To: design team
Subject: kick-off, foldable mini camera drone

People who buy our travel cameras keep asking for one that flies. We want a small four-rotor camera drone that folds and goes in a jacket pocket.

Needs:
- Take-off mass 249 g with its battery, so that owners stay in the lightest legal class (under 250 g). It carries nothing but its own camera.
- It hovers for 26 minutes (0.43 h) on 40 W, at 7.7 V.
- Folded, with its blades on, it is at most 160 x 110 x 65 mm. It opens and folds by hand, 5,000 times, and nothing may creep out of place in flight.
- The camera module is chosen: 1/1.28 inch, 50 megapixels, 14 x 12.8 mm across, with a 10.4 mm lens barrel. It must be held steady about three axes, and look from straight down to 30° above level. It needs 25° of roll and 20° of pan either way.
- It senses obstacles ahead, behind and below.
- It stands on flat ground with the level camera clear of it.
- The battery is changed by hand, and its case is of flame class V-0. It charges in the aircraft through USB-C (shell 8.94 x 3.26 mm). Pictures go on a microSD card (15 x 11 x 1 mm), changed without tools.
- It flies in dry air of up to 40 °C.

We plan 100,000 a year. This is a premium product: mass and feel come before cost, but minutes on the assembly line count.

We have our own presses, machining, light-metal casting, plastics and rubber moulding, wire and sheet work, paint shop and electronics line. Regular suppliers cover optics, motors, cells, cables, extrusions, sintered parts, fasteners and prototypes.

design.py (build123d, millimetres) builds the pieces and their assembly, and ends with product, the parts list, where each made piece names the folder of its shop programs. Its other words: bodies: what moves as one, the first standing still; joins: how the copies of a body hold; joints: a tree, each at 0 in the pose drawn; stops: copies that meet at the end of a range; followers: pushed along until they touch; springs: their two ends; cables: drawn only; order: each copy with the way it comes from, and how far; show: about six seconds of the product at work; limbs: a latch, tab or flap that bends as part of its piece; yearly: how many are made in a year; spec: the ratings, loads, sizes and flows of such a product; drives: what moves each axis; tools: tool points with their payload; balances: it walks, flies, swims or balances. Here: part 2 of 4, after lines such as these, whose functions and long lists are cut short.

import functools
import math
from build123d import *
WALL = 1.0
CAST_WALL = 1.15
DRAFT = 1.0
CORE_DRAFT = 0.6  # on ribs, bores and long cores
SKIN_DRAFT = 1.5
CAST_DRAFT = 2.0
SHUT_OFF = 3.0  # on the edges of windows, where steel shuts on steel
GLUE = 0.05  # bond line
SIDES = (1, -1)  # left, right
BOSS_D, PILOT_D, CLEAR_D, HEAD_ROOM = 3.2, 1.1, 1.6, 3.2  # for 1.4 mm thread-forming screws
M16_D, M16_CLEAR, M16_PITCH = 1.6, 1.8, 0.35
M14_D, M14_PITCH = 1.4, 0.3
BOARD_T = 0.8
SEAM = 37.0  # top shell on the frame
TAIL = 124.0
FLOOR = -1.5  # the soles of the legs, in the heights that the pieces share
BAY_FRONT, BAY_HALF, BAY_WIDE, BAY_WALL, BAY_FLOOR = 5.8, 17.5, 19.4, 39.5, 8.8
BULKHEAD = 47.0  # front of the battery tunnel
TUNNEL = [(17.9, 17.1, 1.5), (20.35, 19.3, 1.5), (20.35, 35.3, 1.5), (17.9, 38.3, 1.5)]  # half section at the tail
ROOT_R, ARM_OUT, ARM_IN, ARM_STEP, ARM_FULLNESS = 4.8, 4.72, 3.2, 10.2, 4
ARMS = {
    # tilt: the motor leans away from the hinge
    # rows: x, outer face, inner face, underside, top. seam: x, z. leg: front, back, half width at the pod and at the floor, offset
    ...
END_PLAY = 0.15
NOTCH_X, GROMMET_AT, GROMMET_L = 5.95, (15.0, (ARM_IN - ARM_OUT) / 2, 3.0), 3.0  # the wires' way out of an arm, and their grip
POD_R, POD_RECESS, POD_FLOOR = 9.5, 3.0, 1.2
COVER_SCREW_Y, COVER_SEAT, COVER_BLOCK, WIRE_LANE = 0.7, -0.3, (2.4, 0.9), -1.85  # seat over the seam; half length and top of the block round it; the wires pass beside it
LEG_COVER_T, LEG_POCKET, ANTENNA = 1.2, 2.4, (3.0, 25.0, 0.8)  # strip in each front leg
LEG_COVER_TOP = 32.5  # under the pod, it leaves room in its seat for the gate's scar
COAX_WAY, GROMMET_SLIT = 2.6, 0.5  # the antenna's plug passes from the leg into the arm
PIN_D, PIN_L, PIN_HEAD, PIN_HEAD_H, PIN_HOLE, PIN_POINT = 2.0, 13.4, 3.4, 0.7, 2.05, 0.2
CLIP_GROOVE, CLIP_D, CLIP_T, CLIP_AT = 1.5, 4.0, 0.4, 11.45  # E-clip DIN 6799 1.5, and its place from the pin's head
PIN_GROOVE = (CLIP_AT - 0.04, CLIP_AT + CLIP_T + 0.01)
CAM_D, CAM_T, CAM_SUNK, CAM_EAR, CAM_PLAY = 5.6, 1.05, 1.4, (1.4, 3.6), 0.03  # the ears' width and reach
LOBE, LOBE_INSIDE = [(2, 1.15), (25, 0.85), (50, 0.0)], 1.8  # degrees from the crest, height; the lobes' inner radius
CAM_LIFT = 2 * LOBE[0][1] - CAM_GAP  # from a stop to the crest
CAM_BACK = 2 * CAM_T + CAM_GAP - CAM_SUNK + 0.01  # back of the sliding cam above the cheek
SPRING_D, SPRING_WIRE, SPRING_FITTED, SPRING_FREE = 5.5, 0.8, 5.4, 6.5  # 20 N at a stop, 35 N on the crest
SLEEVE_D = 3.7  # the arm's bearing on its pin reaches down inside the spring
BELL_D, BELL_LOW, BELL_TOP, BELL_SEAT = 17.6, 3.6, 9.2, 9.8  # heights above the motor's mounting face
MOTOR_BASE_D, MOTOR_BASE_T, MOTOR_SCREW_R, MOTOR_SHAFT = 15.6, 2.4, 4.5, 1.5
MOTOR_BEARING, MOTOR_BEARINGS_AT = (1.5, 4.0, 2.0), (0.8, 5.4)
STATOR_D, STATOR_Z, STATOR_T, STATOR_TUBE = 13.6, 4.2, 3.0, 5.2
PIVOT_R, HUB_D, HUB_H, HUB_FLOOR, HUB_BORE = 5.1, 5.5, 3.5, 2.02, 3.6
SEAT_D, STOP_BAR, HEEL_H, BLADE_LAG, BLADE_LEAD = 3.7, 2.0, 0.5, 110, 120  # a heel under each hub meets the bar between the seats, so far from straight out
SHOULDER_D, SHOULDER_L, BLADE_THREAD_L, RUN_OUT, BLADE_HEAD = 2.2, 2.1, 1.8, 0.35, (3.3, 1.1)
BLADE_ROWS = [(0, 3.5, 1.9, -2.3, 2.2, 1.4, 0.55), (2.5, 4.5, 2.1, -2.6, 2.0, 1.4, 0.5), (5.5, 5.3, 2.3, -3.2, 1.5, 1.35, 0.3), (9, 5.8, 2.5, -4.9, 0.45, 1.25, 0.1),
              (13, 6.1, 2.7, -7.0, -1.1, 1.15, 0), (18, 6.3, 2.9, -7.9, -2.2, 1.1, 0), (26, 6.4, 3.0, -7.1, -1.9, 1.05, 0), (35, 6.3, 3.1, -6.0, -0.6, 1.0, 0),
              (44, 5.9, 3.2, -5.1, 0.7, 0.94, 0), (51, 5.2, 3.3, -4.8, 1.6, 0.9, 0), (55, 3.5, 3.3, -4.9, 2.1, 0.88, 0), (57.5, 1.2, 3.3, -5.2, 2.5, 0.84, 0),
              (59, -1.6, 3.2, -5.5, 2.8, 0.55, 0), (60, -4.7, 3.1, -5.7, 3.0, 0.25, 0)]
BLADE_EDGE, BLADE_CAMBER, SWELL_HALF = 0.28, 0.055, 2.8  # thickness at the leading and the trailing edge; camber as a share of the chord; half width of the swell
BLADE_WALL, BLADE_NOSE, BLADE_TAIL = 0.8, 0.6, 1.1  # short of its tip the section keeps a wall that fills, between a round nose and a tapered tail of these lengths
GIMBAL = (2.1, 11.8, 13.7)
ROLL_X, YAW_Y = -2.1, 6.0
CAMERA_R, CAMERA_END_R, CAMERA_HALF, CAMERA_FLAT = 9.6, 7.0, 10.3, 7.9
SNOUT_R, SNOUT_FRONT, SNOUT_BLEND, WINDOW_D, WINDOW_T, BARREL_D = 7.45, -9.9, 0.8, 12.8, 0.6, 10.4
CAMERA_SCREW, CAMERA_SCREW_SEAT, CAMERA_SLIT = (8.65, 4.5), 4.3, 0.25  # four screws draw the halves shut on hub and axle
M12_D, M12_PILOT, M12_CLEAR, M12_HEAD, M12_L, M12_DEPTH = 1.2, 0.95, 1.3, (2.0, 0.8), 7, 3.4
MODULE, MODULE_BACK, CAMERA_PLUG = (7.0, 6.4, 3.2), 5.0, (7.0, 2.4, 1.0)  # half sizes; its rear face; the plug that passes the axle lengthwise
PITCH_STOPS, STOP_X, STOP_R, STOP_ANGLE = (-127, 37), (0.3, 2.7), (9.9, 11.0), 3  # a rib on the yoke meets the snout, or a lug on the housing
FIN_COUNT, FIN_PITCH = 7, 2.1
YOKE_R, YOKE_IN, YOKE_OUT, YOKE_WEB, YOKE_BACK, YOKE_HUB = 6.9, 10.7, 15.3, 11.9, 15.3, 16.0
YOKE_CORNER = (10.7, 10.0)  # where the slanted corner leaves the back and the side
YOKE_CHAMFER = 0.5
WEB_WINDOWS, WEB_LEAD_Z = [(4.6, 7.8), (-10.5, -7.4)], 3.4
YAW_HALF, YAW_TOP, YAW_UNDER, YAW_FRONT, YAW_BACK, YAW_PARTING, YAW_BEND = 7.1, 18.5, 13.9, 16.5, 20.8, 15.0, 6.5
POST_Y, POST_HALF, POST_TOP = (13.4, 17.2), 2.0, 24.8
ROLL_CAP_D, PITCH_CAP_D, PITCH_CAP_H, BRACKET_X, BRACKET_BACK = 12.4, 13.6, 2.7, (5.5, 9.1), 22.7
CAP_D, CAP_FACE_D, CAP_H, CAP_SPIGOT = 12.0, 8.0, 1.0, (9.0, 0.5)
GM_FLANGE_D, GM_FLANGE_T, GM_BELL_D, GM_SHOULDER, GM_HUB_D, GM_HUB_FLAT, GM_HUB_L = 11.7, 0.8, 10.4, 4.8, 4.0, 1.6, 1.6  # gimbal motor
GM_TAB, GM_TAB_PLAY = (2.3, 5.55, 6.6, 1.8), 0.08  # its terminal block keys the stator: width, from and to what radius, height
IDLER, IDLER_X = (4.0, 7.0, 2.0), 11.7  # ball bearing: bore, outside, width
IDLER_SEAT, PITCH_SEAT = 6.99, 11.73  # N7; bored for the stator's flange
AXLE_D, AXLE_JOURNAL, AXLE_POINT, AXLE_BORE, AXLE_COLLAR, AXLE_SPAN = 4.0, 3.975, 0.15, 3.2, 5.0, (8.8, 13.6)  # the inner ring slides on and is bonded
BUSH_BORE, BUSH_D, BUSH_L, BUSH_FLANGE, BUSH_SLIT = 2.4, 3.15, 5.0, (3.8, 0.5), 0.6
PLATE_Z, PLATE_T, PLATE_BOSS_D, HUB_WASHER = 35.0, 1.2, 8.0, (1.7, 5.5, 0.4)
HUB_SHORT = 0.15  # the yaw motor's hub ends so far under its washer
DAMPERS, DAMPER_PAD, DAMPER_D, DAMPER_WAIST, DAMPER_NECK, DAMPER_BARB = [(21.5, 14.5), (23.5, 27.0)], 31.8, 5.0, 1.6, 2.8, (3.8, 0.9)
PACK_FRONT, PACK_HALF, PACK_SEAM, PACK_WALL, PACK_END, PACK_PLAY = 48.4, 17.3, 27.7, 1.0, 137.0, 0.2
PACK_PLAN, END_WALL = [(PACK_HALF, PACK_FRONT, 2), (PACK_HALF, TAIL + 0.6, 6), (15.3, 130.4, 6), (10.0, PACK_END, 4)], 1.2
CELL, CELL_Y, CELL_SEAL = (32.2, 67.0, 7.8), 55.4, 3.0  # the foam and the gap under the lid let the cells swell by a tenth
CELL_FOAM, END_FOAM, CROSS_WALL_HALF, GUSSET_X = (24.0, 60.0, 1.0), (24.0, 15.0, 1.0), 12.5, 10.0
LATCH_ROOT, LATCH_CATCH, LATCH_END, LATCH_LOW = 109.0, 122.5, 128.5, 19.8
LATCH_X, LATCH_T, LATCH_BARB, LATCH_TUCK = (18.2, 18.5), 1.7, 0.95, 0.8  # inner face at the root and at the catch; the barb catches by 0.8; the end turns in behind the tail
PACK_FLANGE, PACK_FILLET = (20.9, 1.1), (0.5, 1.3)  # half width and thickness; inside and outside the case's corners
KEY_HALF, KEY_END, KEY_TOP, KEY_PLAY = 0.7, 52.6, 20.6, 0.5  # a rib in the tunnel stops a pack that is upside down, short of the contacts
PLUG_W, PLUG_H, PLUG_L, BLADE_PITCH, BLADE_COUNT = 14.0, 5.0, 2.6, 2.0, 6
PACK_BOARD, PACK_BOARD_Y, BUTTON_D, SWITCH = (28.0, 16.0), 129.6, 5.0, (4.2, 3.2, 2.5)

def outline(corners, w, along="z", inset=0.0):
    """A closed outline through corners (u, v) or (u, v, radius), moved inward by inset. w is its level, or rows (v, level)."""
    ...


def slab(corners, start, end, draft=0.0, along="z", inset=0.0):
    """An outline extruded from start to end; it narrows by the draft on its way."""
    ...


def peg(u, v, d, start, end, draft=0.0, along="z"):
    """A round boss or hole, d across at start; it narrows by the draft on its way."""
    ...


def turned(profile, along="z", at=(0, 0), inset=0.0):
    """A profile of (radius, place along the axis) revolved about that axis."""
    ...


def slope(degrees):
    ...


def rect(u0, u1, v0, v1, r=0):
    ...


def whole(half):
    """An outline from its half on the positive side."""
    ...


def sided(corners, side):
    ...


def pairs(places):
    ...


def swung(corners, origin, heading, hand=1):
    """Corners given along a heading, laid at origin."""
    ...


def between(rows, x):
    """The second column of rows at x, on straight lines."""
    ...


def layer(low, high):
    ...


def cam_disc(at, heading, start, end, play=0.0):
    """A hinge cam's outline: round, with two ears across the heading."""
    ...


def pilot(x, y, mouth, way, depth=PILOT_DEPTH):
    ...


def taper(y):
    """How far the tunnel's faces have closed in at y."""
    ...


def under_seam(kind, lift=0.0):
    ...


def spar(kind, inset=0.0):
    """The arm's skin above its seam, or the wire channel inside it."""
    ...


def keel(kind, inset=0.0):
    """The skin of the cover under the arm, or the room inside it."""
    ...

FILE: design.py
def motor_face(kind):
    return ARMS[kind]["pod"] - POD_RECESS


def leg_section(kind, z, inset=0.0):
    arm = ARMS[kind]
    (top, foot, offset), share = arm["leg"], (z - FLOOR) / (arm["skirt"] - FLOOR)
    front, back, half = (f + (t - f) * share for t, f in zip(top, foot))
    x, edge, r = arm["length"], arm["round"][0], min(0.62 * (back - front), half - 0.3)
    return outline([(x + front, offset - half, edge), (x + back, offset - half, r), (x + back, offset + half, r), (x + front, offset + half, edge)], z, "z", inset)


def leg_face(z):
    """Where the front leg's flat face lies along the arm."""
    arm = ARMS["front"]
    return arm["length"] + between([(FLOOR, arm["leg"][1][0]), (arm["skirt"], arm["leg"][0][0])], z)


def leg_panel(inset=0.0):
    """Outline of the antenna cover, seen along the arm."""
    top, foot, offset = ARMS["front"]["leg"]
    high = ARMS["front"]["cheek"] - 0.2
    return [(offset - foot[2] + 0.85 + inset, FLOOR + 1.2 + inset, 1.2), (offset + foot[2] - 0.85 - inset, FLOOR + 1.2 + inset, 1.2),
            (offset + top[2] - 0.85 - inset, high - inset, 0.4), (offset - top[2] + 0.85 + inset, high - inset, 0.4)]


def behind_leg_face(depth):
    high = ARMS["front"]["skirt"]
    return slab([(leg_face(FLOOR) + depth, FLOOR), (120, FLOOR), (120, high), (leg_face(high) + depth, high)], -10, 10, along="y")


def leg_pocket():
    """Seat of the cover, and behind it the room for the antenna."""
    x = ARMS["front"]["length"]
    seat = slab(leg_panel(), x + 5.5, x - 1, -CORE_DRAFT, "x").cut(behind_leg_face(LEG_COVER_T + GLUE))
    return seat.fuse(slab(leg_panel(0.45), x + 7, x, -CORE_DRAFT, "x").cut(behind_leg_face(LEG_POCKET)))


def on_pod(kind):
    """The motor's mounting face."""
    return Pos(ARMS[kind]["length"], 0, motor_face(kind)) * Rot(0, ARMS[kind]["tilt"], 0)


def pod_wells(kind):
    """The motor's recess, and the core that runs from it down into the leg."""
    arm = ARMS[kind]
    x, face, offset = arm["length"], motor_face(kind), arm["leg"][2]
    low = arm["cheek"] - 4.5 if kind == "front" else FLOOR + 1.8
    half = arm["leg"][0][2] - 2.0 - 0.7 * (kind == "rear")
    coax_way = [slab(rect(x + 2.5, x + 5, offset - COAX_WAY / 2, offset + COAX_WAY / 2, 0.5), arm["skirt"] + 2, face + 0.5, -SHUT_OFF)] if kind == "front" else []
    return [peg(x, 0, MOTOR_BASE_D + 0.3, face - 1, arm["pod"] + 1, -DRAFT).cut(on_pod(kind) * layer(-5, 0)), *coax_way,
            slab(rect(x + 4.3 + 0.6 * (kind == "rear"), x + 6.9, offset - half, offset + half, 0.6), low, face + 0.5, -CORE_DRAFT)]


def wire_notch(kind):
    """The wires leave the arm's inner face here."""
    return slab(rect(NOTCH_X - 0.95, NOTCH_X + 0.95, 0, 6), ARMS[kind]["cheek"] - 1, ARMS[kind]["cheek"] + 2.4)


def root_pocket(kind, grow=0.0):
    """Keeps the root's walls even, and joins the wire channel to the notch."""
    arm = ARMS[kind]
    return slab(rect(CAM_D / 2 + 1.4, ARM_STEP + 3, 1.2 - ARM_OUT, ARM_IN - 1.2, 0.6), arm["cheek"] - 0.85, arm["ear"] - 1.75 + grow, 3, inset=-grow)


def cover_slot(kind):
    """Where the cover enters the pod's skirt."""
    arm = ARMS[kind]
    x, out, inner = arm["rows"][-1][:3]
    return slab(rect(x - 6, x + 0.2 + (kind == "front"), -out - 0.1, inner + 0.1), arm["seam"][-1][1] + 1, 0, -SHUT_OFF) & under_seam(kind)


def cover_screws(kind):
    """Places along the arm, and the seam's height there."""
    return [(x, between(ARMS[kind]["seam"], x)) for x in ARMS[kind]["screws"]]


def hinge_bore(kind):
    """The sliding cam is the arm's lower bearing and is turned by its ears; the sleeve inside the spring is the upper one."""
    arm = ARMS[kind]
    cheek, top = arm["cheek"], arm["ear"] - END_PLAY
    cam_top, spring_top = cheek + CAM_BACK + CAM_LIFT + 0.2, cheek + CAM_BACK + SPRING_FITTED
    spring_room = peg(0, 0, CAM_D + 2 * CAM_PLAY, cam_top, spring_top, CORE_DRAFT).cut(peg(0, 0, SLEEVE_D, cam_top, spring_top, -CORE_DRAFT))
    clip_room = [slab(rect(-6, CLIP_D / 2 + 0.3, -CLIP_D / 2 - 0.3, CLIP_D / 2 + 0.3, 1.5), top - arm["clip_sunk"], top + 1)] if arm["clip_sunk"] else []
    return [cam_disc((0, 0), 0, cheek - 1, cam_top, CAM_PLAY), spring_room, peg(0, 0, PIN_HOLE, cheek, top + 1), *clip_room]


@functools.cache
def arm_body(kind):
    arm = ARMS[kind]
    x, low, top, skirt = arm["length"], arm["cheek"] + END_PLAY, arm["ear"] - END_PLAY, arm["skirt"]
    with BuildPart() as leg:
        loft([Face(leg_section(kind, z)) for z in (FLOOR, skirt)], ruled=True)
        fillet(leg.faces().sort_by(Axis.Z)[0].edges(), arm["round"][2])
        hip_half, foot_half, offset = arm["leg"][0][2], arm["leg"][1][2], arm["leg"][2]
        toe = whole([(foot_half + 0.01, FLOOR - 0.01, arm["round"][1]), (hip_half + 0.02, skirt + 0.01)])
        add(slab(toe, x, x + POD_R + 1, along="x").moved(Pos(0, offset)), mode=Mode.INTERSECT)
        add(Solid.extrude(Face(leg_section(kind, skirt, -0.06)), (0, 0, motor_face(kind) - skirt - 0.5)))
        add(peg(x, 0, 2 * POD_R - 0.3, arm["pod"], FLOOR - 1), mode=Mode.INTERSECT)
    with BuildPart() as pod:
        add(peg(x, 0, 2 * POD_R, skirt, arm["pod"], DRAFT))
        add([peg(x, 0, 2 * (POD_R - WALL), skirt - 0.5, motor_face(kind), SKIN_DRAFT).cut(on_pod(kind) * layer(-POD_FLOOR, 5)), cover_slot(kind)], mode=Mode.SUBTRACT)
    with BuildPart() as body:
        add(spar(kind))
        add(peg(0, 0, 2 * ROOT_R, low - 0.5, top + 1, CORE_DRAFT))
        add([under_seam(kind), slab(rect(-8, ARM_STEP, -8, 8), top, 60, -SKIN_DRAFT), peg(x, 0, 2 * POD_R - 1, 0, 60)], mode=Mode.SUBTRACT)
        add(pod.part)
        bosses = [slab(rect(u - BOSS_D / 2, u + BOSS_D / 2, COVER_SCREW_Y - BOSS_D / 2, 8, 1.5), z + COVER_BLOCK[1], arm["pod"] + 5, -CORE_DRAFT) for u, z in cover_screws(kind)]
        add(spar(kind, WALL).cut(slab(rect(-9, ARM_STEP + WALL, -9, 9), 60, 0, DRAFT), *bosses), mode=Mode.SUBTRACT)
        add([root_pocket(kind), wire_notch(kind), *(pilot(u, COVER_SCREW_Y, z + COVER_BLOCK[1], 1, 3.4) for u, z in cover_screws(kind))], mode=Mode.SUBTRACT)
        add(leg.part)
        add(pod_wells(kind), mode=Mode.SUBTRACT)
        add([peg(x, side * MOTOR_SCREW_R, M16_CLEAR, skirt + 3, arm["pod"]) for side in SIDES] + [peg(x, 0, 3.6, skirt + 3, arm["pod"])], mode=Mode.SUBTRACT)
        add(hinge_bore(kind), mode=Mode.SUBTRACT)
        if kind == "front":
            add(leg_pocket(), mode=Mode.SUBTRACT)
    return body.part


@functools.cache
def arm_cover(kind):
    """Two screws hold it; the blocks round them stand between the arm's walls and locate it."""
    rows, seam, (half, rise) = ARMS[kind]["rows"], ARMS[kind]["seam"][0][1], COVER_BLOCK
    with BuildPart() as cover:
        add(keel(kind))
        add(under_seam(kind, -GLUE), mode=Mode.INTERSECT)
        add(slab(rect(-9, ARM_STEP, -9, 9), seam + 1, seam - 6, -DRAFT), mode=Mode.SUBTRACT)
        ribs = [slab(rect(x - half, x + half, -9, 9), z + 3, z - 6, -DRAFT) for x, z in cover_screws(kind)]
        add(keel(kind, WALL).cut(slab(rect(-9, ARM_STEP + WALL, -9, 9), seam + 2, seam - 6, -DRAFT), *ribs), mode=Mode.SUBTRACT)
        for x, z in cover_screws(kind):
            out, inner = (between([(row[0], row[k]) for row in rows], x) - WALL - 0.15 for k in (1, 2))
            add(slab(rect(x - half + 0.1, x + half - 0.1, -out, inner, 0.5), z - 0.5, z + rise, SHUT_OFF))
            add([peg(x, COVER_SCREW_Y, CLEAR_D, z - 1, z + 2), peg(x, COVER_SCREW_Y, HEAD_ROOM - 0.4, z + COVER_SEAT, z - 7, -DRAFT)], mode=Mode.SUBTRACT)
    return cover.part


@functools.cache
def leg_cover():
    x = ARMS["front"]["length"]
    with BuildPart() as cover:
        add(slab(leg_panel(GLUE), x, x + 6, along="x"))
        add(behind_leg_face(0), mode=Mode.INTERSECT)
        add([behind_leg_face(LEG_COVER_T), layer(LEG_COVER_TOP, 50)], mode=Mode.SUBTRACT)
    return cover.part


def handed(shape, hand):
    with BuildPart() as piece:
        add(shape)
        if hand < 0:
            mirror(about=Plane.XZ, mode=Mode.REPLACE)
    return piece.part


def make_front_arm_left():
    return handed(arm_body("front"), 1)


def make_front_arm_right():
    return handed(arm_body("front"), -1)


def make_rear_arm_left():
    return handed(arm_body("rear"), -1)


def make_rear_arm_right():
    return handed(arm_body("rear"), 1)


def make_front_cover_left():
    return handed(arm_cover("front"), 1)


def make_front_cover_right():
    return handed(arm_cover("front"), -1)


def make_rear_cover_left():
    return handed(arm_cover("rear"), -1)


def make_rear_cover_right():
    return handed(arm_cover("rear"), 1)


def make_leg_cover():
    """One cover serves both legs: it is symmetric about the leg's middle."""
    with BuildPart() as cover:
        with Locations((0, -ARMS["front"]["leg"][2], 0)):
            add(leg_cover())
    return cover.part


def make_wire_grommet():
    """Bonded in an arm's channel, it grips the wires ahead of the hinge. They are laid in through its slit."""
    with BuildPart() as grommet:
        add(slab(whole([(2.95, -1.8, 0.4), (2.8, 1.8, 0.4)]), -GROMMET_L / 2, GROMMET_L / 2, along="x"))
        add(slab(rect(-0.7, 0.7, -0.7, 0.7, 0.3), -GROMMET_L, GROMMET_L, along="x"), mode=Mode.SUBTRACT)
        add(slab(rect(-GROMMET_SLIT / 2, GROMMET_SLIT / 2, -2, 0), -GROMMET_L, GROMMET_L, along="x"), mode=Mode.SUBTRACT)
    return grommet.part


def make_antenna():
    with BuildPart() as strip:
        add(slab(rect(-ANTENNA[1] / 2, ANTENNA[1] / 2, -ANTENNA[0] / 2, ANTENNA[0] / 2, 0.5), 0, ANTENNA[2]))
    return strip.part


# ---------------------------------------------------------------- hinges
# The grease on the cams and pins is left out
def make_hinge_cam():
    """Two of these face each other. Their ramps run to mid-swing, so from anywhere the spring drives the arm to the nearer stop; about 50 N mm turn it away."""
    def rib(angle, high):
        way, outside = Vector(1, 0, 0).rotate(Axis.Z, angle), CAM_D / 2 + 0.3
        return Wire.make_polygon([way * r + Vector(0, 0, z) for r, z in ((LOBE_INSIDE - 0.2, 0.5), (outside, 0.5), (outside, CAM_T + high), (LOBE_INSIDE - 0.2, CAM_T + high))])

    ramp = [(a0 + (a1 - a0) * k / 5, h0 + (h1 - h0) * k / 5) for (a0, h0), (a1, h1) in zip(LOBE, LOBE[1:]) for k in range(5)] + [(LOBE[-1][0] + 3, -0.1)]
    with BuildPart() as cam:
        for middle in (0, 180):
            add(Solid.make_loft([rib(middle + angle, high) for angle, high in [(-a, h) for a, h in reversed(ramp)] + ramp], ruled=True))
        add(turned(rect(LOBE_INSIDE, CAM_D / 2 - 0.08, 0, 4)), mode=Mode.INTERSECT)
        add(cam_disc((0, 0), 0, 0, CAM_T))
        add(peg(0, 0, PIN_HOLE, -1, 4), mode=Mode.SUBTRACT)
    return cam.part


def make_hinge_pin():
    with BuildPart() as pin:
        add(turned([(0, -PIN_HEAD_H), (PIN_HEAD / 2, -PIN_HEAD_H, 0.25), (PIN_HEAD / 2, 0), (PIN_D / 2, 0), (PIN_D / 2, PIN_L - PIN_POINT), (PIN_D / 2 - PIN_POINT, PIN_L), (0, PIN_L)]))
        add(turned(rect(CLIP_GROOVE / 2, PIN_D, *PIN_GROOVE)), mode=Mode.SUBTRACT)
    return pin.part


def make_hinge_clip():
    """With the pin's head it takes the spring's force, which would otherwise prise the shells apart."""
    with BuildPart() as clip:
        with BuildSketch():
            Circle(CLIP_D / 2)
            Circle(CLIP_GROOVE / 2, mode=Mode.SUBTRACT)
            Rectangle(CLIP_D, 0.85 * CLIP_GROOVE, align=(Align.MIN, Align.CENTER), mode=Mode.SUBTRACT)
        extrude(amount=CLIP_T)
    return clip.part


def make_hinge_spring():
    with BuildPart() as spring:
        with BuildSketch():
            Circle(SPRING_D / 2)
            Circle(SPRING_D / 2 - SPRING_WIRE, mode=Mode.SUBTRACT)
        extrude(amount=SPRING_FITTED)
    return spring.part


# ---------------------------------------------------------------- rotors: the motor's mounting face on z = 0
def make_motor_base():
    with BuildPart() as base:
        with BuildSketch():
            Circle(MOTOR_BASE_D / 2)
            with PolarLocations(MOTOR_BASE_D / 2, 2):
                Circle(4.2, mode=Mode.SUBTRACT)  # open for the leads and for air
            with PolarLocations(MOTOR_SCREW_R, 2, 90):
                Circle(M16_D / 2, mode=Mode.SUBTRACT)
        extrude(amount=MOTOR_BASE_T)
        add(peg(0, 0, STATOR_TUBE, 0, STATOR_Z + STATOR_T + 0.2))
        low, high = MOTOR_BEARINGS_AT
        add([peg(0, 0, 3.2, -1, 9), peg(0, 0, MOTOR_BEARING[1], -1, low + MOTOR_BEARING[2]), peg(0, 0, MOTOR_BEARING[1], high, 9)], mode=Mode.SUBTRACT)
    return base.part


def wound_stator(d, bore, z, thick):
    """Nine teeth on a ring, each with its coil."""
    with BuildPart() as stator:
        with BuildSketch(Plane.XY.offset(z)):
            Circle(d / 2)
            Circle(d / 2 - 0.5, mode=Mode.SUBTRACT)
            with PolarLocations(d / 2, 9, 20):
                Rectangle(2, d / 14, mode=Mode.SUBTRACT)
            with PolarLocations(d / 4, 9):
                Rectangle(d / 2 - 0.5, d / 12)
            Circle(bore / 2 + 0.5)
            Circle(bore / 2, mode=Mode.SUBTRACT)
        extrude(amount=thick)
        with Locations((0, 0, z + thick / 2)), PolarLocations((d + bore) / 4 + 0.1, 9):
            Box((d - bore) / 2 - 1.6, d / 6.5, thick + 1)
    return stator.part


def make_motor_stator():
    return wound_stator(STATOR_D, STATOR_TUBE, STATOR_Z, STATOR_T)


def make_motor_bearing():
    bore, d, width = MOTOR_BEARING
    with BuildPart() as bearing:
        add(peg(0, 0, d, 0, width))
        add(peg(0, 0, bore + 0.02, -1, 3), mode=Mode.SUBTRACT)
    return bearing.part


def make_motor_bell():
    with BuildPart() as bell:
        with BuildSketch(Plane.XY.offset(BELL_LOW)):
            Circle(BELL_D / 2)
            Circle(BELL_D / 2 - 0.9, mode=Mode.SUBTRACT)
        extrude(amount=BELL_TOP - BELL_LOW)
        chamfer(bell.edges().group_by(Axis.Z)[-1].sort_by(SortBy.LENGTH)[-1], 0.25)
        with Locations((0, 0, STATOR_Z + STATOR_T / 2)), PolarLocations(STATOR_D / 2 + 0.75, 12):
            Box(1.1, 3.0, STATOR_T + 0.6)  # twelve magnets
        with BuildSketch(Plane.XY.offset(BELL_TOP - 1.2)):  # spokes, sunk below the rim
            Rectangle(BELL_D - 1.2, 2.6)
            with PolarLocations(0, 2, 60, 120):
                Rectangle(BELL_D - 1.2, 1.0)
            Circle(2.2)
        extrude(amount=0.8)
        add([peg(side * PIVOT_R, 0, SEAT_D, BELL_TOP - 1.2, BELL_SEAT) for side in SIDES])
        add(slab(rect(-PIVOT_R, PIVOT_R, -STOP_BAR / 2, STOP_BAR / 2), BELL_TOP - 1, BELL_SEAT - 0.05))
        add([peg(side * PIVOT_R, 0, d, low, 11) for side in SIDES for d, low in ((M14_D, 7), (M14_D + 0.1, BELL_SEAT - RUN_OUT))], mode=Mode.SUBTRACT)
        add([peg(0, 0, MOTOR_SHAFT, 0.2, BELL_SEAT + 0.1), peg(0, 0, 2.4, MOTOR_BEARINGS_AT[1] + MOTOR_BEARING[2] + 0.03, BELL_TOP - 1)])
        add(peg(0, 0, 2.6, 0.4, MOTOR_BEARINGS_AT[0] - 0.03))  # clip under the lower bearing
    return bell.part


def blade_line(row, share, face):
    """A point at a share of the chord: on the upper face (1), the camber line (0) or the lower face (-1)."""
    x, y0, z0, y1, z1, thick, swell = row
    chord, wall, y = math.hypot(y1 - y0, z1 - z0), min(BLADE_WALL, thick), y0 + (y1 - y0) * share
    full = wall + (thick - wall) * 2.6 * math.sqrt(share) * (1 - share)  # thickest at a third of the chord
    nose, tail = min(share / min(BLADE_NOSE / chord, 0.3), 1), min((1 - share) / min(BLADE_TAIL / chord, 0.4), 1)
    body = BLADE_EDGE + (full - BLADE_EDGE) * math.sqrt(nose * (2 - nose)) * tail * (2 - tail)
    fairing = swell * math.exp(-(y / SWELL_HALF) ** 4) * (face > 0)
    return Vector(x, y, z0 + (z1 - z0) * share + 4 * BLADE_CAMBER * (y0 - y1) * share * (1 - share) + face * body / 2 * chord / (y0 - y1) + fairing)


@functools.cache
def aerofoil():
    """The pivot on the z axis, the tip toward +x, the leading edge toward +y. It sweeps out of the hub's top and ends in a raked point."""
    shares, sections = (0, 0.015, 0.05, 0.12, 0.25, 0.4, 0.55, 0.7, 0.83, 0.9, 0.95, 1), []
    for row in BLADE_ROWS:
        upper, lower = (Edge.make_spline([blade_line(row, s, face) for s in shares], parameters=list(shares)) for face in (1, -1))
        sections.append(Wire([upper, Edge.make_line(upper @ 1, lower @ 1), lower, Edge.make_line(lower @ 0, upper @ 0)]))
    return Solid.make_loft(sections)

@functools.cache
def blade_body():
    with BuildPart() as heel:
        add(turned(rect(SEAT_D / 2 + 0.1, HUB_D / 2, -HEEL_H, 0)))
        for heading, hand in ((BLADE_LAG - 180, -1), (180 - BLADE_LEAD, 1)):  # its ends lie flat on the bar
            add(slab(swung(rect(-4, 4, -STOP_BAR / 2, 4), (0, 0), heading, hand), -1, 1), mode=Mode.SUBTRACT)
    with BuildPart() as blade:
        add(aerofoil())
        add([peg(0, 0, HUB_D, 0, HUB_H), heel.part])
        add([peg(0, 0, SHOULDER_D + 0.12, -1, 5), peg(0, 0, HUB_BORE, HUB_FLOOR, 5)], mode=Mode.SUBTRACT)
    return blade.part


def make_blade_ccw():
    return handed(blade_body(), 1)


def make_blade_cw():
    return handed(blade_body(), -1)


def make_blade_screw():
    """A shoulder screw: the shoulder seats on the bell, and the blade swings freely on it."""
    d, high = BLADE_HEAD
    with BuildPart() as screw:
        add(turned([(0, -BLADE_THREAD_L), (M14_D / 2 - 0.2, -BLADE_THREAD_L), (M14_D / 2, 0.2 - BLADE_THREAD_L), (M14_D / 2, 0), (SHOULDER_D / 2, 0),
                    (SHOULDER_D / 2, SHOULDER_L), (d / 2, SHOULDER_L), (d / 2, SHOULDER_L + high, 0.3), (0, SHOULDER_L + high)]))
        with BuildSketch(Plane.XY.offset(SHOULDER_L + high)):
            RegularPolygon(1.3 / 2, 6, major_radius=False)  # for a 1.3 mm hexagon key
        extrude(amount=-1.0, mode=Mode.SUBTRACT)
    return screw.part


def make_screw(d, length, head, high):
    """A pan-head screw with a cross recess."""
    with BuildPart() as screw:
        add(turned([(0, -length), (0.35 * d, -length), (d / 2, 0.3 * d - length), (d / 2, 0), (head / 2, 0), (head / 2, high, 0.45 * high), (0, high)]))
        with Locations((0, 0, high)):
            Box(0.55 * head, 0.35, high, mode=Mode.SUBTRACT)
            Box(0.35, 0.55 * head, high, mode=Mode.SUBTRACT)
    return screw.part


# ---------------------------------------------------------------- gimbal: all links about the point where the pitch axis crosses the lens axis
def hub_hole(u, v, start, end, along, play=GLUE):
    """The hole for a gimbal motor's hub, whose flat carries the torque."""
    r = GM_HUB_D / 2 + play
    return peg(u, v, 2 * r, start, end, 0, along).cut(slab(rect(u - 3, u + 3, v + GM_HUB_FLAT + play, v + 4), start, end, along=along))


def camera_barrel(inset=0.0):
    half = [(CAMERA_END_R - 0.5 * inset, CAMERA_HALF - inset), (CAMERA_R - inset, CAMERA_FLAT + 0.4 - 0.5 * inset, 1.5 - inset)]
    barrel = turned([(0, inset - CAMERA_HALF), *((c[0], -c[1], *c[2:]) for c in half), *reversed(half), (0, CAMERA_HALF - inset)], "x")
    end = CAMERA_HALF - inset - 0.01
    return barrel & slab(whole([(end - 12 * slope(CAST_DRAFT), -12), (end, 0), (end - 12 * slope(CAST_DRAFT), 12)]), -12, 12)


def camera_screws():
    x, z = CAMERA_SCREW
    return pairs([(x, z), (x, -z)])


def axle_seats(way, stock=0.0):
    """One ball cutter makes both seats in the front half, in line. The rear half presses on the axle and on the hub's flat."""
    if way < 0:
        return [peg(0, 0, AXLE_D - 2 * stock, side * 7.5, side * 12, 0, "x") for side in SIDES]
    return [hub_hole(0, -GLUE, -12, -7.5, "x").rotate(Axis.X, -90), peg(-GLUE, 0, AXLE_D + 2 * GLUE, 7.5, 12, 0, "x")]


def camera_half(way, stock=0.0):
    """The front (-1) or rear (1) half of the housing, with half of each axle's seat."""
    x, z = CAMERA_SCREW
    with BuildPart() as room:
        add(camera_barrel(CAST_WALL))
        add(peg(0, 0, 2 * (CAMERA_R - 1.5), -12, 12, 0, "x"), mode=Mode.INTERSECT)
        ribs = [rect(CAMERA_HALF - GM_HUB_L, 12, -3.1, 3.1), *(rect(MODULE[0] + 0.2, 12, v - 1.5, v + 1.5, 1.2) for v in (z, -z))]  # they carry the axles' seats and the screws
        add([slab(sided(rib, side), -0.5 * way, 10 * way, -DRAFT, "y") for rib in ribs for side in SIDES], mode=Mode.SUBTRACT)
        if way > 0:
            add([slab(sided(rect(x - 2.2, 12, v - 2.2, v + 2.2, 2), side), MODULE[2] + 0.1, 10, -DRAFT, "y") for v in (z, -z) for side in SIDES], mode=Mode.SUBTRACT)
    with BuildPart() as half:
        add(camera_barrel())
        if way < 0:
            add(turned([(0, -3), (SNOUT_R + 0.25, -3), (SNOUT_R, SNOUT_FRONT + 0.4), (SNOUT_R - 0.4, SNOUT_FRONT), (0, SNOUT_FRONT)], "y"))
            fillet([edge for edge in half.edges() if edge.center().Y < -4 and abs(math.hypot(edge.center().X, edge.center().Z) - SNOUT_R - 0.12) < 0.11 and edge.geom_type == GeomType.BSPLINE], SNOUT_BLEND)
        add([room.part, slab(rect(-15, 15, CAMERA_SLIT * (way > 0), -15 * way), -15, 15)], mode=Mode.SUBTRACT)
        add(axle_seats(way, stock), mode=Mode.SUBTRACT)
    return half.part


def camera_front_casting(stock=0.0):
    with BuildPart() as housing:
        add(camera_half(-1, stock))
        add(peg(0, 0, WINDOW_D + 2 * GLUE, SNOUT_FRONT + WINDOW_T + 0.1, -11, -CAST_DRAFT, "y"), mode=Mode.SUBTRACT)
        add(peg(0, 0, BARREL_D + 2 * GLUE, SNOUT_FRONT + WINDOW_T, -3, -CAST_DRAFT, "y"), mode=Mode.SUBTRACT)
    return housing.part


def make_camera_front():
    with BuildPart() as housing:
        add(camera_front_casting())
        add([peg(x, z, M12_PILOT, 1, -M12_DEPTH, 0, "y") for x, z in camera_screws()], mode=Mode.SUBTRACT)
    return housing.part


def head_notches():
    """The screws' heads are sunk in the rear half's ends."""
    (x, z), r = CAMERA_SCREW, M12_HEAD[0] / 2 + 0.15
    return [slab(sided(rect(x - r, 13, v - r, v + r, 1), side), CAMERA_SCREW_SEAT, 11, -CAST_DRAFT, "y") for v in (z, -z) for side in SIDES]


def polar(r, degrees):
    return r * math.cos(math.radians(degrees)), r * math.sin(math.radians(degrees))


def camera_rear_casting():
    with BuildPart() as grooves:  # cooling slots at the lower rear
        add([slab(rect(x - 0.45, x + 0.45, -7.4, -1.2), CAMERA_R - 4.5, 12, -DRAFT, "y") for x in ((k - (FIN_COUNT - 1) / 2) * FIN_PITCH for k in range(FIN_COUNT))])
        add(peg(0, 0, 2 * CAMERA_R - 0.7, -9, 9, 0, "x"), mode=Mode.SUBTRACT)
    with BuildPart() as housing:
        add(camera_half(1))
        add([grooves.part, *head_notches()], mode=Mode.SUBTRACT)
        face, back = PITCH_STOPS[1] + STOP_ANGLE, polar(STOP_R[1], PITCH_STOPS[1] + STOP_ANGLE + 6)
        lug = [polar(CAMERA_R - 0.5, face), polar(STOP_R[1], face), back, (back[0] - 3, back[1] + 3 * slope(CAST_DRAFT))]
        add(slab(lug, *STOP_X, along="x"))
    return housing.part


def make_camera_rear():
    with BuildPart() as housing:
        add(camera_rear_casting())
        add([peg(x, z, M12_CLEAR, -1, CAMERA_SCREW_SEAT + 0.5, 0, "y") for x, z in camera_screws()], mode=Mode.SUBTRACT)
    return housing.part


def make_camera_module():
    """Sensor, autofocus lens and inertial sensor as one unit, with the ribbon's socket in its back."""
    half, high, deep = MODULE
    with BuildPart() as module:
        add(slab(rect(-half, half, -high, high, 1), -deep, deep, along="y"))
        add(peg(0, 0, BARREL_D, -deep, SNOUT_FRONT + WINDOW_T + 0.3, 0, "y"))
        add(slab(rect(-5.5, 5.5, -4.5, 4.5, 0.5), deep, MODULE_BACK, along="y"))
        add(facing((0, MODULE_BACK - CAMERA_PLUG[2] / 2, 0), AFT) * plug_seat(CAMERA_PLUG), mode=Mode.SUBTRACT)
        add(turned([(0, -8.3), (1.7, -8.1), (3.9, SNOUT_FRONT + WINDOW_T + 0.2), (0, SNOUT_FRONT)], "y"), mode=Mode.SUBTRACT)
    return module.part


def make_camera_window():
    with BuildPart() as glass:
        add(peg(0, 0, WINDOW_D, 0, WINDOW_T))
    return glass.part


def yoke_side(inset=0.0):
    """The yoke seen from the side: round in front, a little higher behind for draft."""
    rise = slope(DRAFT)
    return [(-YOKE_R + inset, inset - YOKE_R + YOKE_R * rise, YOKE_R - inset - 0.2), (20, inset - YOKE_R - 20 * rise),
            (20, YOKE_R - inset + 20 * rise), (-YOKE_R + inset, YOKE_R - inset - YOKE_R * rise, YOKE_R - inset - 0.2)]


def yoke_plan(inset=0.0):
    x, y = YOKE_CORNER
    return slab(whole([(YOKE_OUT, -12), (YOKE_OUT, y, 2), (x, YOKE_BACK, 3)]), -12, 12, inset=inset)


def yoke_gap(grow=0.0):
    """The room between the yoke's arms."""
    y = YOKE_WEB
    return slab(whole([(YOKE_IN + 20 * slope(SKIN_DRAFT), -12), (YOKE_IN - 0.05, y - 2.4, 1), (YOKE_IN - 2.1, y, 1)]), -12, 12, inset=-grow)


def yoke_channel(side, inset=0.0):
    """The cable channel round one arm of the yoke, from its end to the roll hub."""
    hub = ROLL_X + side * (YOKE_R - 0.6)
    return slab(yoke_side(CAST_WALL + inset), side * (YOKE_OUT + 0.1), hub + side * inset, CAST_DRAFT, "x")


def motor_seat(u, v, face, way, along, d=GM_FLANGE_D + 2 * GLUE, draft=CAST_DRAFT):
    """Counterbore for a gimbal motor's flange, and the bore that its bell turns in."""
    shoulder = face + way * GM_FLANGE_T
    return [peg(u, v, d, shoulder, face - way * 2, -draft, along), peg(u, v, GM_BELL_D + 0.7, shoulder - way * 0.1, shoulder + way * 4.6, CAST_DRAFT, along)]


PITCH_MOTOR_X = -CAMERA_HALF - GM_SHOULDER
ROLL_MOTOR_Y = YOKE_HUB + GM_SHOULDER
YAW_MOTOR_Z = YAW_UNDER + WALL
TAB_HALF = GM_TAB[0] / 2 + GM_TAB_PLAY  # of the notch that keys a stator


def yoke_pockets(side):
    seat = peg(0, 0, IDLER[1] + 3.2, side * 9, side * (IDLER_X + IDLER[2] - 0.3), 0, "x") if side > 0 else peg(0, 0, 2 * YOKE_R - 0.4, -9, PITCH_MOTOR_X + GM_FLANGE_T, 0, "x")
    lead_notch = [slab(rect(4, 8, -TAB_HALF - 0.05, TAB_HALF + 0.05), -YOKE_OUT, -YOKE_IN - 1.9, CAST_DRAFT, "x")] if side < 0 else []
    return [yoke_channel(side).cut(yoke_gap(CAST_WALL), seat), *lead_notch]


def web_windows():
    """The pitch motor's lead crosses in front of the web, from one channel to the other."""
    return [slab(rect(x0, x1, WEB_LEAD_Z - 1.3, WEB_LEAD_Z + 1.3, 0.5), 6, YOKE_WEB + CAST_WALL + 0.3, DRAFT, "y") for x0, x1 in WEB_WINDOWS]


def idler_seat(stock=0.0):
    """The bearing's bore and shoulder, behind a cast lead-in."""
    mouth = IDLER_X + IDLER[2] - 0.3
    return [peg(0, 0, IDLER_SEAT - 2 * stock, IDLER_X + stock, 16, -CAST_DRAFT * bool(stock), "x"), peg(0, 0, IDLER[1] - 1, 9, 16, 0, "x"),
            peg(0, 0, IDLER_SEAT + 0.5, mouth + 0.05, mouth - 0.9, 30, "x")]


def pitch_seat(stock=0.0):
    return motor_seat(0, 0, PITCH_MOTOR_X - stock, 1, "x", PITCH_SEAT - 2 * stock, CAST_DRAFT * bool(stock))


def pitch_stop():
    """Its top stops the housing's lug, its underside the snout."""
    tilt, y = -PITCH_STOPS[0] - 90, YOKE_WEB + 0.3
    under = [(u, (SNOUT_R + 0.25 * (1 - k) + 0.02 - u * math.cos(math.radians(tilt))) / math.sin(math.radians(tilt))) for k, u in ((0.5, STOP_R[0]), (1, y))]
    return slab([*under, (y, y * slope(STOP_ANGLE)), (STOP_R[0], STOP_R[0] * slope(STOP_ANGLE))], *STOP_X, along="x")


def make_yoke(stock=0.0):
    with BuildPart() as yoke:
        add(slab(yoke_side(), -20, 20, along="x"))
        add(yoke_plan(), mode=Mode.INTERSECT)
        add(yoke_gap(), mode=Mode.SUBTRACT)
        chamfer([edge for edge in yoke.edges(Select.LAST) if edge.bounding_box().size.Z < YOKE_R], YOKE_CHAMFER)
        add([*yoke_pockets(1), *yoke_pockets(-1), *web_windows()], mode=Mode.SUBTRACT)
        add([peg(ROLL_X, 0, 2 * YOKE_R - 2, YOKE_BACK - 0.5, YOKE_HUB, 10, "y"), pitch_stop()])
        add([*pitch_seat(stock), *idler_seat(stock)], mode=Mode.SUBTRACT)
        floor = YOKE_HUB - GM_HUB_L - GLUE
        add([hub_hole(ROLL_X, 0, floor, 17, "y"), peg(ROLL_X, 0, M16_CLEAR, 11, 17, 0, "y"), peg(ROLL_X, 0, 3.6, floor - 1.1, 10, -3, "y")], mode=Mode.SUBTRACT)
    return yoke.part


def yoke_cover(side, face):
    with BuildPart() as cover:
        add(yoke_channel(side, GLUE))
        x, y = YOKE_CORNER
        add(slab(whole([(face, -12), (face, y, 2), (x, YOKE_BACK - 0.02, 3), (0, YOKE_BACK + 0.15)]), -12, 12), mode=Mode.INTERSECT)
        add(slab(whole([(YOKE_OUT - 1.05, -12), (YOKE_OUT - 1.05, y - 0.45, 1), (x - 0.45, YOKE_BACK - 1.1, 2), (0, YOKE_BACK - 0.9)]), -12, 12), mode=Mode.SUBTRACT)
    return cover.part


def make_idler_cover():
    """Closes the yoke's left arm. Its bracket leads the cables back to the roll cap."""
    x0, x1 = BRACKET_X
    with BuildPart() as cover:
        add(yoke_cover(1, YOKE_OUT - 0.02))
        add(slab(rect(YOKE_BACK - 0.7, BRACKET_BACK, -2.0, 2.0), x0, x1, DRAFT, "x"))
        add(slab(rect(YOKE_BACK - 1.6, BRACKET_BACK - WALL, -0.9, 0.9), x0 - 2, x1 - WALL, DRAFT, "x"), mode=Mode.SUBTRACT)
        add(peg(0, 0, CAP_SPIGOT[0] + 2 * GLUE, 13, 17, 0, "x"), mode=Mode.SUBTRACT)
    return cover.part


def make_pitch_cover():
    with BuildPart() as cover:
        add(yoke_cover(-1, YOKE_OUT + 0.08))
        add(slab(rect(-20, 0, -12, 3.6), -12, 12), mode=Mode.SUBTRACT)
        r, x = PITCH_CAP_D / 2, -YOKE_OUT - GLUE
        add(turned([(0, x), (r, x), (r - 0.04, x - PITCH_CAP_H + 0.5), (r - 0.5, x - PITCH_CAP_H), (0, x - PITCH_CAP_H)], "x"))
        add(slab(rect(5, GM_TAB[2] + 0.1, -TAB_HALF - 0.1, TAB_HALF + 0.1), -13, x, along="x"), mode=Mode.SUBTRACT)
        add([peg(0, 0, GM_FLANGE_D + 0.2, -13, x, 0, "x"), peg(0, 0, PITCH_CAP_D - 2.4, x, x - PITCH_CAP_H + 1.1, DRAFT, "x")], mode=Mode.SUBTRACT)
    return cover.part


def make_idler_cap():
    with BuildPart() as cap:
        d, deep = CAP_SPIGOT
        add(turned([(0, -deep), (d / 2, -deep), (d / 2, 0), (CAP_D / 2, 0), (CAP_D / 2, 0.3), (CAP_FACE_D / 2, CAP_H), (0, CAP_H)]))
    return cap.part


def make_idler_axle():
    """Hollow for the camera's cable. z is the gimbal's x."""
    (start, end), r, journal = AXLE_SPAN, AXLE_D / 2, AXLE_JOURNAL / 2
    with BuildPart() as axle:
        add(turned([(AXLE_BORE / 2, start), (r, start), (r, CAMERA_HALF), (AXLE_COLLAR / 2, CAMERA_HALF), (AXLE_COLLAR / 2, IDLER_X), (journal, IDLER_X),
                    (journal, end - AXLE_POINT), (journal - AXLE_POINT, end), (AXLE_BORE / 2, end)]))
    return axle.part


def make_cable_bush():
    """The camera's ribbon twists in it. It is slit, and goes over the ribbon once the plug has passed the axle."""
    d, thick = BUSH_FLANGE
    with BuildPart() as bush:
        add([peg(0, 0, BUSH_D, 0, BUSH_L), peg(0, 0, d, -thick, 0)])
        add([peg(0, 0, BUSH_BORE, -thick, BUSH_L), slab(rect(-d, 0, -BUSH_SLIT / 2, BUSH_SLIT / 2), -thick, BUSH_L)], mode=Mode.SUBTRACT)
    return bush.part


def make_ring(bore, d, width):
    with BuildPart() as ring:
        add(peg(0, 0, d, 0, width))
        add(peg(0, 0, bore, -1, width + 1), mode=Mode.SUBTRACT)
    return ring.part


def yaw_profile(inset=0.0):
    """All inside the yaw arm's outer bend, seen from the side."""
    return slab([(-10, -12), (YAW_BACK, -12), (YAW_BACK, YAW_TOP, YAW_BEND), (-10, YAW_TOP)], -12, 12, 0, "x", inset)


def yaw_crook(grow=0.0):
    """The room under the yaw arm, where the yoke swings."""
    return slab([(-12, -14), (YAW_FRONT + 0.45, -14), (YAW_FRONT, YAW_UNDER, 1.6), (-12, YAW_UNDER)], -12, 12, 0, "x", -grow)


def yaw_channel(inset=0.0):
    """The cable channel down the back of the yaw arm."""
    shape = [(ROLL_X + x, z) for x, z in whole([(3.2, 3.5), (3.2, 6.5), (YAW_HALF - 1.2, 9.2), (YAW_HALF - 1.2, 22)])]
    return slab(shape, YAW_BACK + 0.1, POST_Y[0] + inset, CAST_DRAFT, "y", inset)


def yaw_pockets():
    channel = yaw_channel().cut(yaw_crook(CAST_WALL - 0.05), peg(ROLL_X, 0, 2 * YAW_HALF - 0.8, 10, YAW_BACK - 1.15, 0, "y"))
    notch = slab([(ROLL_X + x, z) for x, z in ((9, 0.3), (9, 9.7), (4.3, 5.5), (4.3, 0.3))], 15, YAW_BACK + 1, -CAST_DRAFT, "y")  # the yoke's bracket swings here
    key = slab(rect(ROLL_X - TAB_HALF - 0.05, ROLL_X + TAB_HALF + 0.05, 4, 8), YAW_BACK, YAW_BACK - 2.4, CAST_DRAFT, "y")  # for the roll motor's terminal block
    return [channel, key, notch.cut(peg(ROLL_X, 0, 2 * YAW_HALF, 14, 23, CAST_DRAFT, "y")), *motor_seat(ROLL_X, 0, ROLL_MOTOR_Y, -1, "y")]


def yaw_key():
    """The notch for the yaw motor's terminal block and lead."""
    return slab(rect(ROLL_X - TAB_HALF, ROLL_X + TAB_HALF, YAW_Y + 5, POST_Y[0] + 0.5), YAW_MOTOR_Z, 20, -CAST_DRAFT)


def make_yaw_arm():
    x0, x1 = ROLL_X - YAW_HALF, ROLL_X + YAW_HALF
    plan = [(x0, YAW_Y - YAW_HALF, YAW_HALF), (x1, YAW_Y - YAW_HALF, YAW_HALF), (x1, 24), (x0, 24)]
    with BuildPart() as arm:
        add([slab(plan, YAW_PARTING, 19, SKIN_DRAFT), slab(plan, YAW_PARTING, -8, 0.6)])
        add(slab([(x0 - 0.05, -YAW_HALF + 0.1, YAW_HALF), (x1 + 0.05, -YAW_HALF + 0.1, YAW_HALF), (x1 + 0.05, 22), (x0 - 0.05, 22)], -5, 25, along="y"), mode=Mode.INTERSECT)
        add(yaw_profile(), mode=Mode.INTERSECT)
        add(yaw_crook(), mode=Mode.SUBTRACT)
        add(turned([(YAW_HALF - 0.7, YAW_UNDER - 0.1), (YAW_HALF + 0.2, YAW_PARTING), (YAW_HALF + 0.2, YAW_UNDER - 0.1)], at=(ROLL_X, YAW_Y)).cut(slab(rect(-15, 15, YAW_Y, 20), 0, 20)), mode=Mode.SUBTRACT)
        add(yaw_pockets(), mode=Mode.SUBTRACT)
        add([peg(ROLL_X, YAW_Y, GM_FLANGE_D + 2 * GLUE, YAW_MOTOR_Z, 20, -CAST_DRAFT), peg(ROLL_X, YAW_Y, 5, 12, 16), yaw_key()], mode=Mode.SUBTRACT)
    return arm.part


def make_yaw_cover():
    """Closes the yaw arm's channel. It carries the roll motor's cap, and the post that leads the cables to the yaw axis."""
    y0, y1 = POST_Y
    with BuildPart() as cover:
        add(yaw_channel(GLUE))
        add(yaw_profile(0.02), mode=Mode.INTERSECT)
        add(slab([(0, -12), (YAW_BACK - 1.1, -12), (YAW_BACK - 1.1, YAW_TOP - 1.15, YAW_BEND - 1.1), (0, YAW_TOP - 0.85)], -12, 12, along="x"), mode=Mode.SUBTRACT)
        r, rim, top = ROLL_CAP_D / 2, YAW_BACK + GLUE, YAW_BACK + 2
        add(turned([(0, rim), (r, rim), (r - 0.02, rim + 0.7), (r - 0.5, top), (0, top)], "y", (ROLL_X, 0)))
        add(slab([(YAW_BACK - 0.5, 4.4), (top - 0.05, 4.4), (top - 0.05, 7.4), (YAW_BACK - 0.5, 11)], ROLL_X - 2.6, ROLL_X + 2.6, along="x"))
        add(slab(rect(ROLL_X - POST_HALF, ROLL_X + POST_HALF, YAW_TOP - 0.9, POST_TOP), y0 + GLUE, y1, DRAFT, "y"))
        add(slab(rect(ROLL_X - POST_HALF, ROLL_X + POST_HALF, POST_TOP - WALL, POST_TOP), y0 + GLUE, y0 - 1.7, 0, "y"))
        add(slab(rect(ROLL_X - 1.0, ROLL_X + 1.0, YAW_TOP - 3, POST_TOP - WALL), y0 - 2, y1 - WALL, CORE_DRAFT, "y"), mode=Mode.SUBTRACT)
        add(peg(ROLL_X, 0, GM_FLANGE_D + 0.2, 18, YAW_BACK + GLUE, 0, "y"), mode=Mode.SUBTRACT)
        # the cables rise over the motor into the cap, and leave it through a window toward the bracket
        add([peg(ROLL_X, 0, 9.6, YAW_BACK, top - 1.1, 20, "y"), slab([(ROLL_X, 0), (ROLL_X + 8, -7), (ROLL_X + 8, 7)], rim - 0.01, top - 1.1, along="y")], mode=Mode.SUBTRACT)
        add(slab([(18, 3), (top - 1.1, 3), (top - 1.1, 7), (YAW_BACK - 1.4, 10.3), (18, 10.3)], ROLL_X - 1.5, ROLL_X + 1.5, along="x"), mode=Mode.SUBTRACT)
    return cover.part


def make_gimbal_stator():
    """Flange, terminal block, bearing tube and windings of a flat gimbal motor."""
    width, inside, outside, high = GM_TAB
    with BuildPart() as stator:
        add([peg(0, 0, GM_FLANGE_D, 0, GM_FLANGE_T), peg(0, 0, 3.6, 0, 2.9), slab(rect(-width / 2, width / 2, inside, outside), 0, high)])
        add(wound_stator(8.4, 3.2, 1.5, 1.2))
        add(peg(0, 0, 2.44, -1, 5), mode=Mode.SUBTRACT)
    return stator.part


def make_gimbal_rotor():
    """Bell with its ring magnet, and the shaft with its keyed hub."""
    with BuildPart() as rotor:
        add(turned([(0, 0.1), (1.2, 0.1), (1.2, 3.35), (4.4, 3.35), (4.4, 1.1), (GM_BELL_D / 2, 1.1), (GM_BELL_D / 2, 4.0), (3, 4.0), (3, GM_SHOULDER), (0, GM_SHOULDER)]))
        add(hub_hole(0, 0, GM_SHOULDER, GM_SHOULDER + GM_HUB_L, "z", 0))
        add(peg(0, 0, M16_D, GM_SHOULDER + GM_HUB_L - 3.6, 8), mode=Mode.SUBTRACT)
    return rotor.part


YAW_AXIS = (GIMBAL[0] + ROLL_X, GIMBAL[1] + YAW_Y)


def make_gimbal_plate():
    """Rests on four dampers. Its two ribbed legs reach down the bay's rear wall and limit its sway."""
    (fx, fy), (rx, ry) = DAMPERS
    x, y = YAW_AXIS
    hub, top = GIMBAL[2] + YAW_MOTOR_Z + GM_SHOULDER, PLATE_Z + PLATE_T
    half = [(6, y - 7.5, 3), (fx + 3, fy - 3.4, 2.9), (fx + 3, fy + 3, 2.5), (15, y + 1.5, 1), (rx + 3, ry - 3, 2.5), (rx + 3, ry + 3, 2.9), (18.2, ry + 3.4, 1),
            (18.2, BAY_WALL - 1.3), (12.2, BAY_WALL - 1.3), (12.2, y + 5.3, 3)]
    with BuildPart() as plate:
        add(slab(whole(half), PLATE_Z, top))
        add(peg(x, y, PLATE_BOSS_D, PLATE_Z, hub))
        for side in SIDES:
            leg = slab(sided(rect(12.2, 18.2, BAY_WALL - 2.7, BAY_WALL - 1.3), side), PLATE_Z, 15.2, CORE_DRAFT)
            ribs = [slab(sided(rect(u - 0.7, u + 0.7, BAY_WALL - 4.2, BAY_WALL - 2), side), PLATE_Z, low, CORE_DRAFT) for u, low in ((13.6, 18.0), (17.0, 16.4))]
            add([leg, *ribs])
            add(slab(sided([(11, 18.6), (15, 14.6), (11, 14.6)], side), 30, 40, along="y"), mode=Mode.SUBTRACT)
        # the screw's washer clamps the plate's boss on the rotor's shoulder
        add([hub_hole(x, y, hub - 1, top, "z", 0.02), peg(x, y, HUB_WASHER[1] + 0.2, hub + GM_HUB_L + HUB_SHORT, 40)], mode=Mode.SUBTRACT)
        add([peg(u, v, DAMPER_NECK + 0.05, 30, 40) for u, v in pairs(DAMPERS)], mode=Mode.SUBTRACT)
    return plate.part


def make_damper():
    """Its thin waist tunes the gimbal to about half the rotors' speed."""
    half, (barb, lip) = (PLATE_Z - DAMPER_PAD) / 2, DAMPER_BARB
    upper = [(DAMPER_WAIST / 2, half - 0.9, 0.3), (DAMPER_D / 2, half - 0.7), (DAMPER_D / 2, half), (DAMPER_NECK / 2, half), (DAMPER_NECK / 2, half + PLATE_T),
             (barb / 2, half + PLATE_T), (barb / 2, half + PLATE_T + 0.3), (DAMPER_NECK / 2 - 0.2, half + PLATE_T + lip), (0, half + PLATE_T + lip)]
    with BuildPart() as damper:
        add(turned([*((c[0], -c[1], *c[2:]) for c in reversed(upper)), *upper]))
    return damper.part


# ---------------------------------------------------------------- battery
def pack_floor(y):
    """The pack's underside."""
    return TUNNEL[0][1] + PACK_PLAY + taper(y)


def pack_profile(inset=0.0):
    """The pack seen from the side: it tapers with its tunnel, and its cap rises clear of a USB plug."""
    low, high = pack_floor(TAIL - 1), TUNNEL[-1][1] - PACK_PLAY
    return slab([(40, pack_floor(40)), (TAIL - 1.3, low, 1.6), (TAIL + 0.4, low + 0.8, 2.6), (PACK_END + 1, low + 2.0, 4), (PACK_END + 1, high - 1.5, 4), (TAIL + 5, high + 0.03, 20),
                 (40, high - taper(40))], -25, 25, 0, "x", inset)


def pack_ports():
    """Openings along the seam for the socket and the button."""
    return [slab(rect(-PLUG_W / 2, PLUG_W / 2, PACK_SEAM - PLUG_H / 2, PACK_SEAM + PLUG_H / 2), PACK_FRONT - 2, PACK_FRONT + 2, 0, "y", -GLUE),
            peg(0, PACK_SEAM, BUTTON_D + 0.3, PACK_END - 2, PACK_END + 1, 0, "y")]


def key_way(wall=0.0):
    """The slot under the tray's nose for the tunnel's key, or the hump over it."""
    half = KEY_HALF + KEY_PLAY + wall
    return slab(rect(-half, half, BULKHEAD - 2, KEY_END + KEY_PLAY + wall), TUNNEL[0][1], KEY_TOP + KEY_PLAY + wall, DRAFT)


def pack_corners(shape):
    """The loop of edges where the walls meet the floor or the roof."""
    far = [edge for edge in shape.edges() if min(abs(v.Z - PACK_SEAM) for v in edge.vertices()) > 1]
    across = sorted((edge for edge in far if abs(edge.center().X) < 0.01), key=lambda edge: edge.center().Y)
    return [edge for edge in far if edge not in across[1:-1]]


def cross_wall(y, way):
    """A wall across the case, rounded at its root."""
    root = (pack_floor(y) if way < 0 else TUNNEL[-1][1] - PACK_PLAY - taper(y)) - way * (PACK_WALL + 0.02)
    tip, half = PACK_SEAM + 0.15 * way, PACK_WALL / 2
    foot = half + abs(root - tip) * slope(CORE_DRAFT)
    flank = [(half, tip), (foot, root, PACK_FILLET[0]), (foot + 0.6, root + 0.06 * way), (foot + 0.6, root + way)]
    section = [(y + u, *rest) for u, *rest in whole(flank)]
    return slab(section, -15, 15, along="x") & slab(rect(-CROSS_WALL_HALF, CROSS_WALL_HALF, y - 2, y + 2), tip, root + way, -CORE_DRAFT)


def pack_half(way):
    """The lower (-1) or upper (1) half of the case."""
    plan = whole(PACK_PLAN)
    with BuildPart() as room:
        add(slab(plan, PACK_SEAM - 0.2 * way, PACK_SEAM + 11 * way, CORE_DRAFT, inset=PACK_WALL))
        add(pack_profile(PACK_WALL), mode=Mode.INTERSECT)
        fillet(pack_corners(room.part), PACK_FILLET[0])
        for side in SIDES:  # seats for the board's corners
            add(slab(sided(rect(PACK_BOARD[0] / 2 - 1.6, 18, PACK_BOARD_Y - BOARD_T - 1, PACK_BOARD_Y + 1), side), PACK_SEAM + (PACK_BOARD[1] / 2 - 2.5) * way, PACK_SEAM + 11 * way, -CORE_DRAFT), mode=Mode.SUBTRACT)
        # a braced wall stands between the cells and the socket, and takes their weight in a crash
        wall = CELL_Y - END_FOAM[2]
        add(cross_wall(wall - 0.1 - PACK_WALL / 2, way), mode=Mode.SUBTRACT)
        add(key_way(PACK_WALL), mode=Mode.SUBTRACT)
        add([slab(rect(x - PACK_WALL / 2, x + PACK_WALL / 2, PACK_FRONT, wall - 0.5), PACK_SEAM + 2 * way, PACK_SEAM + 11 * way, -CORE_DRAFT) for x in (GUSSET_X, -GUSSET_X)], mode=Mode.SUBTRACT)
        add(slab(rect(-PACK_BOARD[0] / 2, PACK_BOARD[0] / 2, PACK_BOARD_Y - BOARD_T, PACK_BOARD_Y), PACK_SEAM, PACK_SEAM + way * (PACK_BOARD[1] / 2 + GLUE), inset=-GLUE))
    with BuildPart() as half:
        x, y, r = PACK_PLAN[-1]
        add(slab(whole([*PACK_PLAN[:-1], (x, y + END_WALL - PACK_WALL, r)]), PACK_SEAM, PACK_SEAM + 11 * way, CORE_DRAFT))
        add(pack_profile(), mode=Mode.INTERSECT)
        fillet(pack_corners(half.part), PACK_FILLET[1])
        if way > 0:  # this flange stops the pack on the tail
            add(slab(rect(-PACK_FLANGE[0], PACK_FLANGE[0], TAIL + 0.02, TAIL + 0.02 + PACK_FLANGE[1], 0.4), PACK_SEAM + 0.3, SEAM - 0.4, CORE_DRAFT))
        add(room.part, mode=Mode.SUBTRACT)
        add([*pack_ports(), key_way()], mode=Mode.SUBTRACT)
    return half.part


def pack_tongue(side):
    """Stands inside a rear corner of the tray and locates the lid."""
    plan, top = whole(PACK_PLAN), PACK_SEAM + 1.4
    tongue = slab(plan, PACK_SEAM - 0.5, top, 3, inset=PACK_WALL + 0.02).fuse(slab(plan, PACK_SEAM, 18, inset=PACK_WALL / 2))
    tongue = tongue.cut(slab(plan, top + 0.1, 17, CORE_DRAFT, inset=2 * PACK_WALL + 0.1))
    return tongue & slab(sided(rect(4.5, 20, PACK_END - 5, 140), side), 17, 30, CORE_DRAFT) & pack_profile(PACK_WALL / 2)


def make_battery_tray():
    """Each latch lies within the tail's outline. It ends in a hollow, by which finger and thumb draw the pack out as they pinch."""
    (root, x), out = LATCH_X, LATCH_X[1] + LATCH_T
    barb = [(out - 0.1, LATCH_CATCH - 3.8), (out + LATCH_BARB, LATCH_CATCH - 0.6), (out + LATCH_BARB, LATCH_CATCH), (out, LATCH_CATCH)]
    end = x - LATCH_TUCK
    grip = [(out, TAIL + 0.4, 1), (end + 1.35, LATCH_END - 1.2, 1), (end + 1.7, LATCH_END, 0.4), (end, LATCH_END, 0.5), (x, TAIL + 1.4, 3)]
    latch = [(PACK_HALF - 0.5, LATCH_ROOT - 3.4), (root + LATCH_T, LATCH_ROOT - 0.6), *barb, *grip, (root, LATCH_ROOT, 0.4), (PACK_HALF - 0.5, LATCH_ROOT)]
    with BuildPart() as tray:
        add(pack_half(-1))
        add([slab(sided(latch, side), PACK_SEAM, LATCH_LOW, CORE_DRAFT) for side in SIDES])
        add([pack_tongue(side) for side in SIDES])
    return tray.part


def make_battery_lid():
    return pack_half(1)


def make_cell():
    with BuildPart() as cell:
        add(slab(rect(-CELL[0] / 2, CELL[0] / 2, 0, CELL[2], 2.6), 0, CELL[1], along="y"))
        add(slab(rect(-13, 13, CELL[1], CELL[1] + CELL_SEAL), CELL[2] / 2 - 0.2, CELL[2] / 2 + 0.2))  # sealed edge with the tabs
    return cell.part


def contacts():
    return [(k - (BLADE_COUNT - 1) / 2) * BLADE_PITCH for k in range(BLADE_COUNT)]
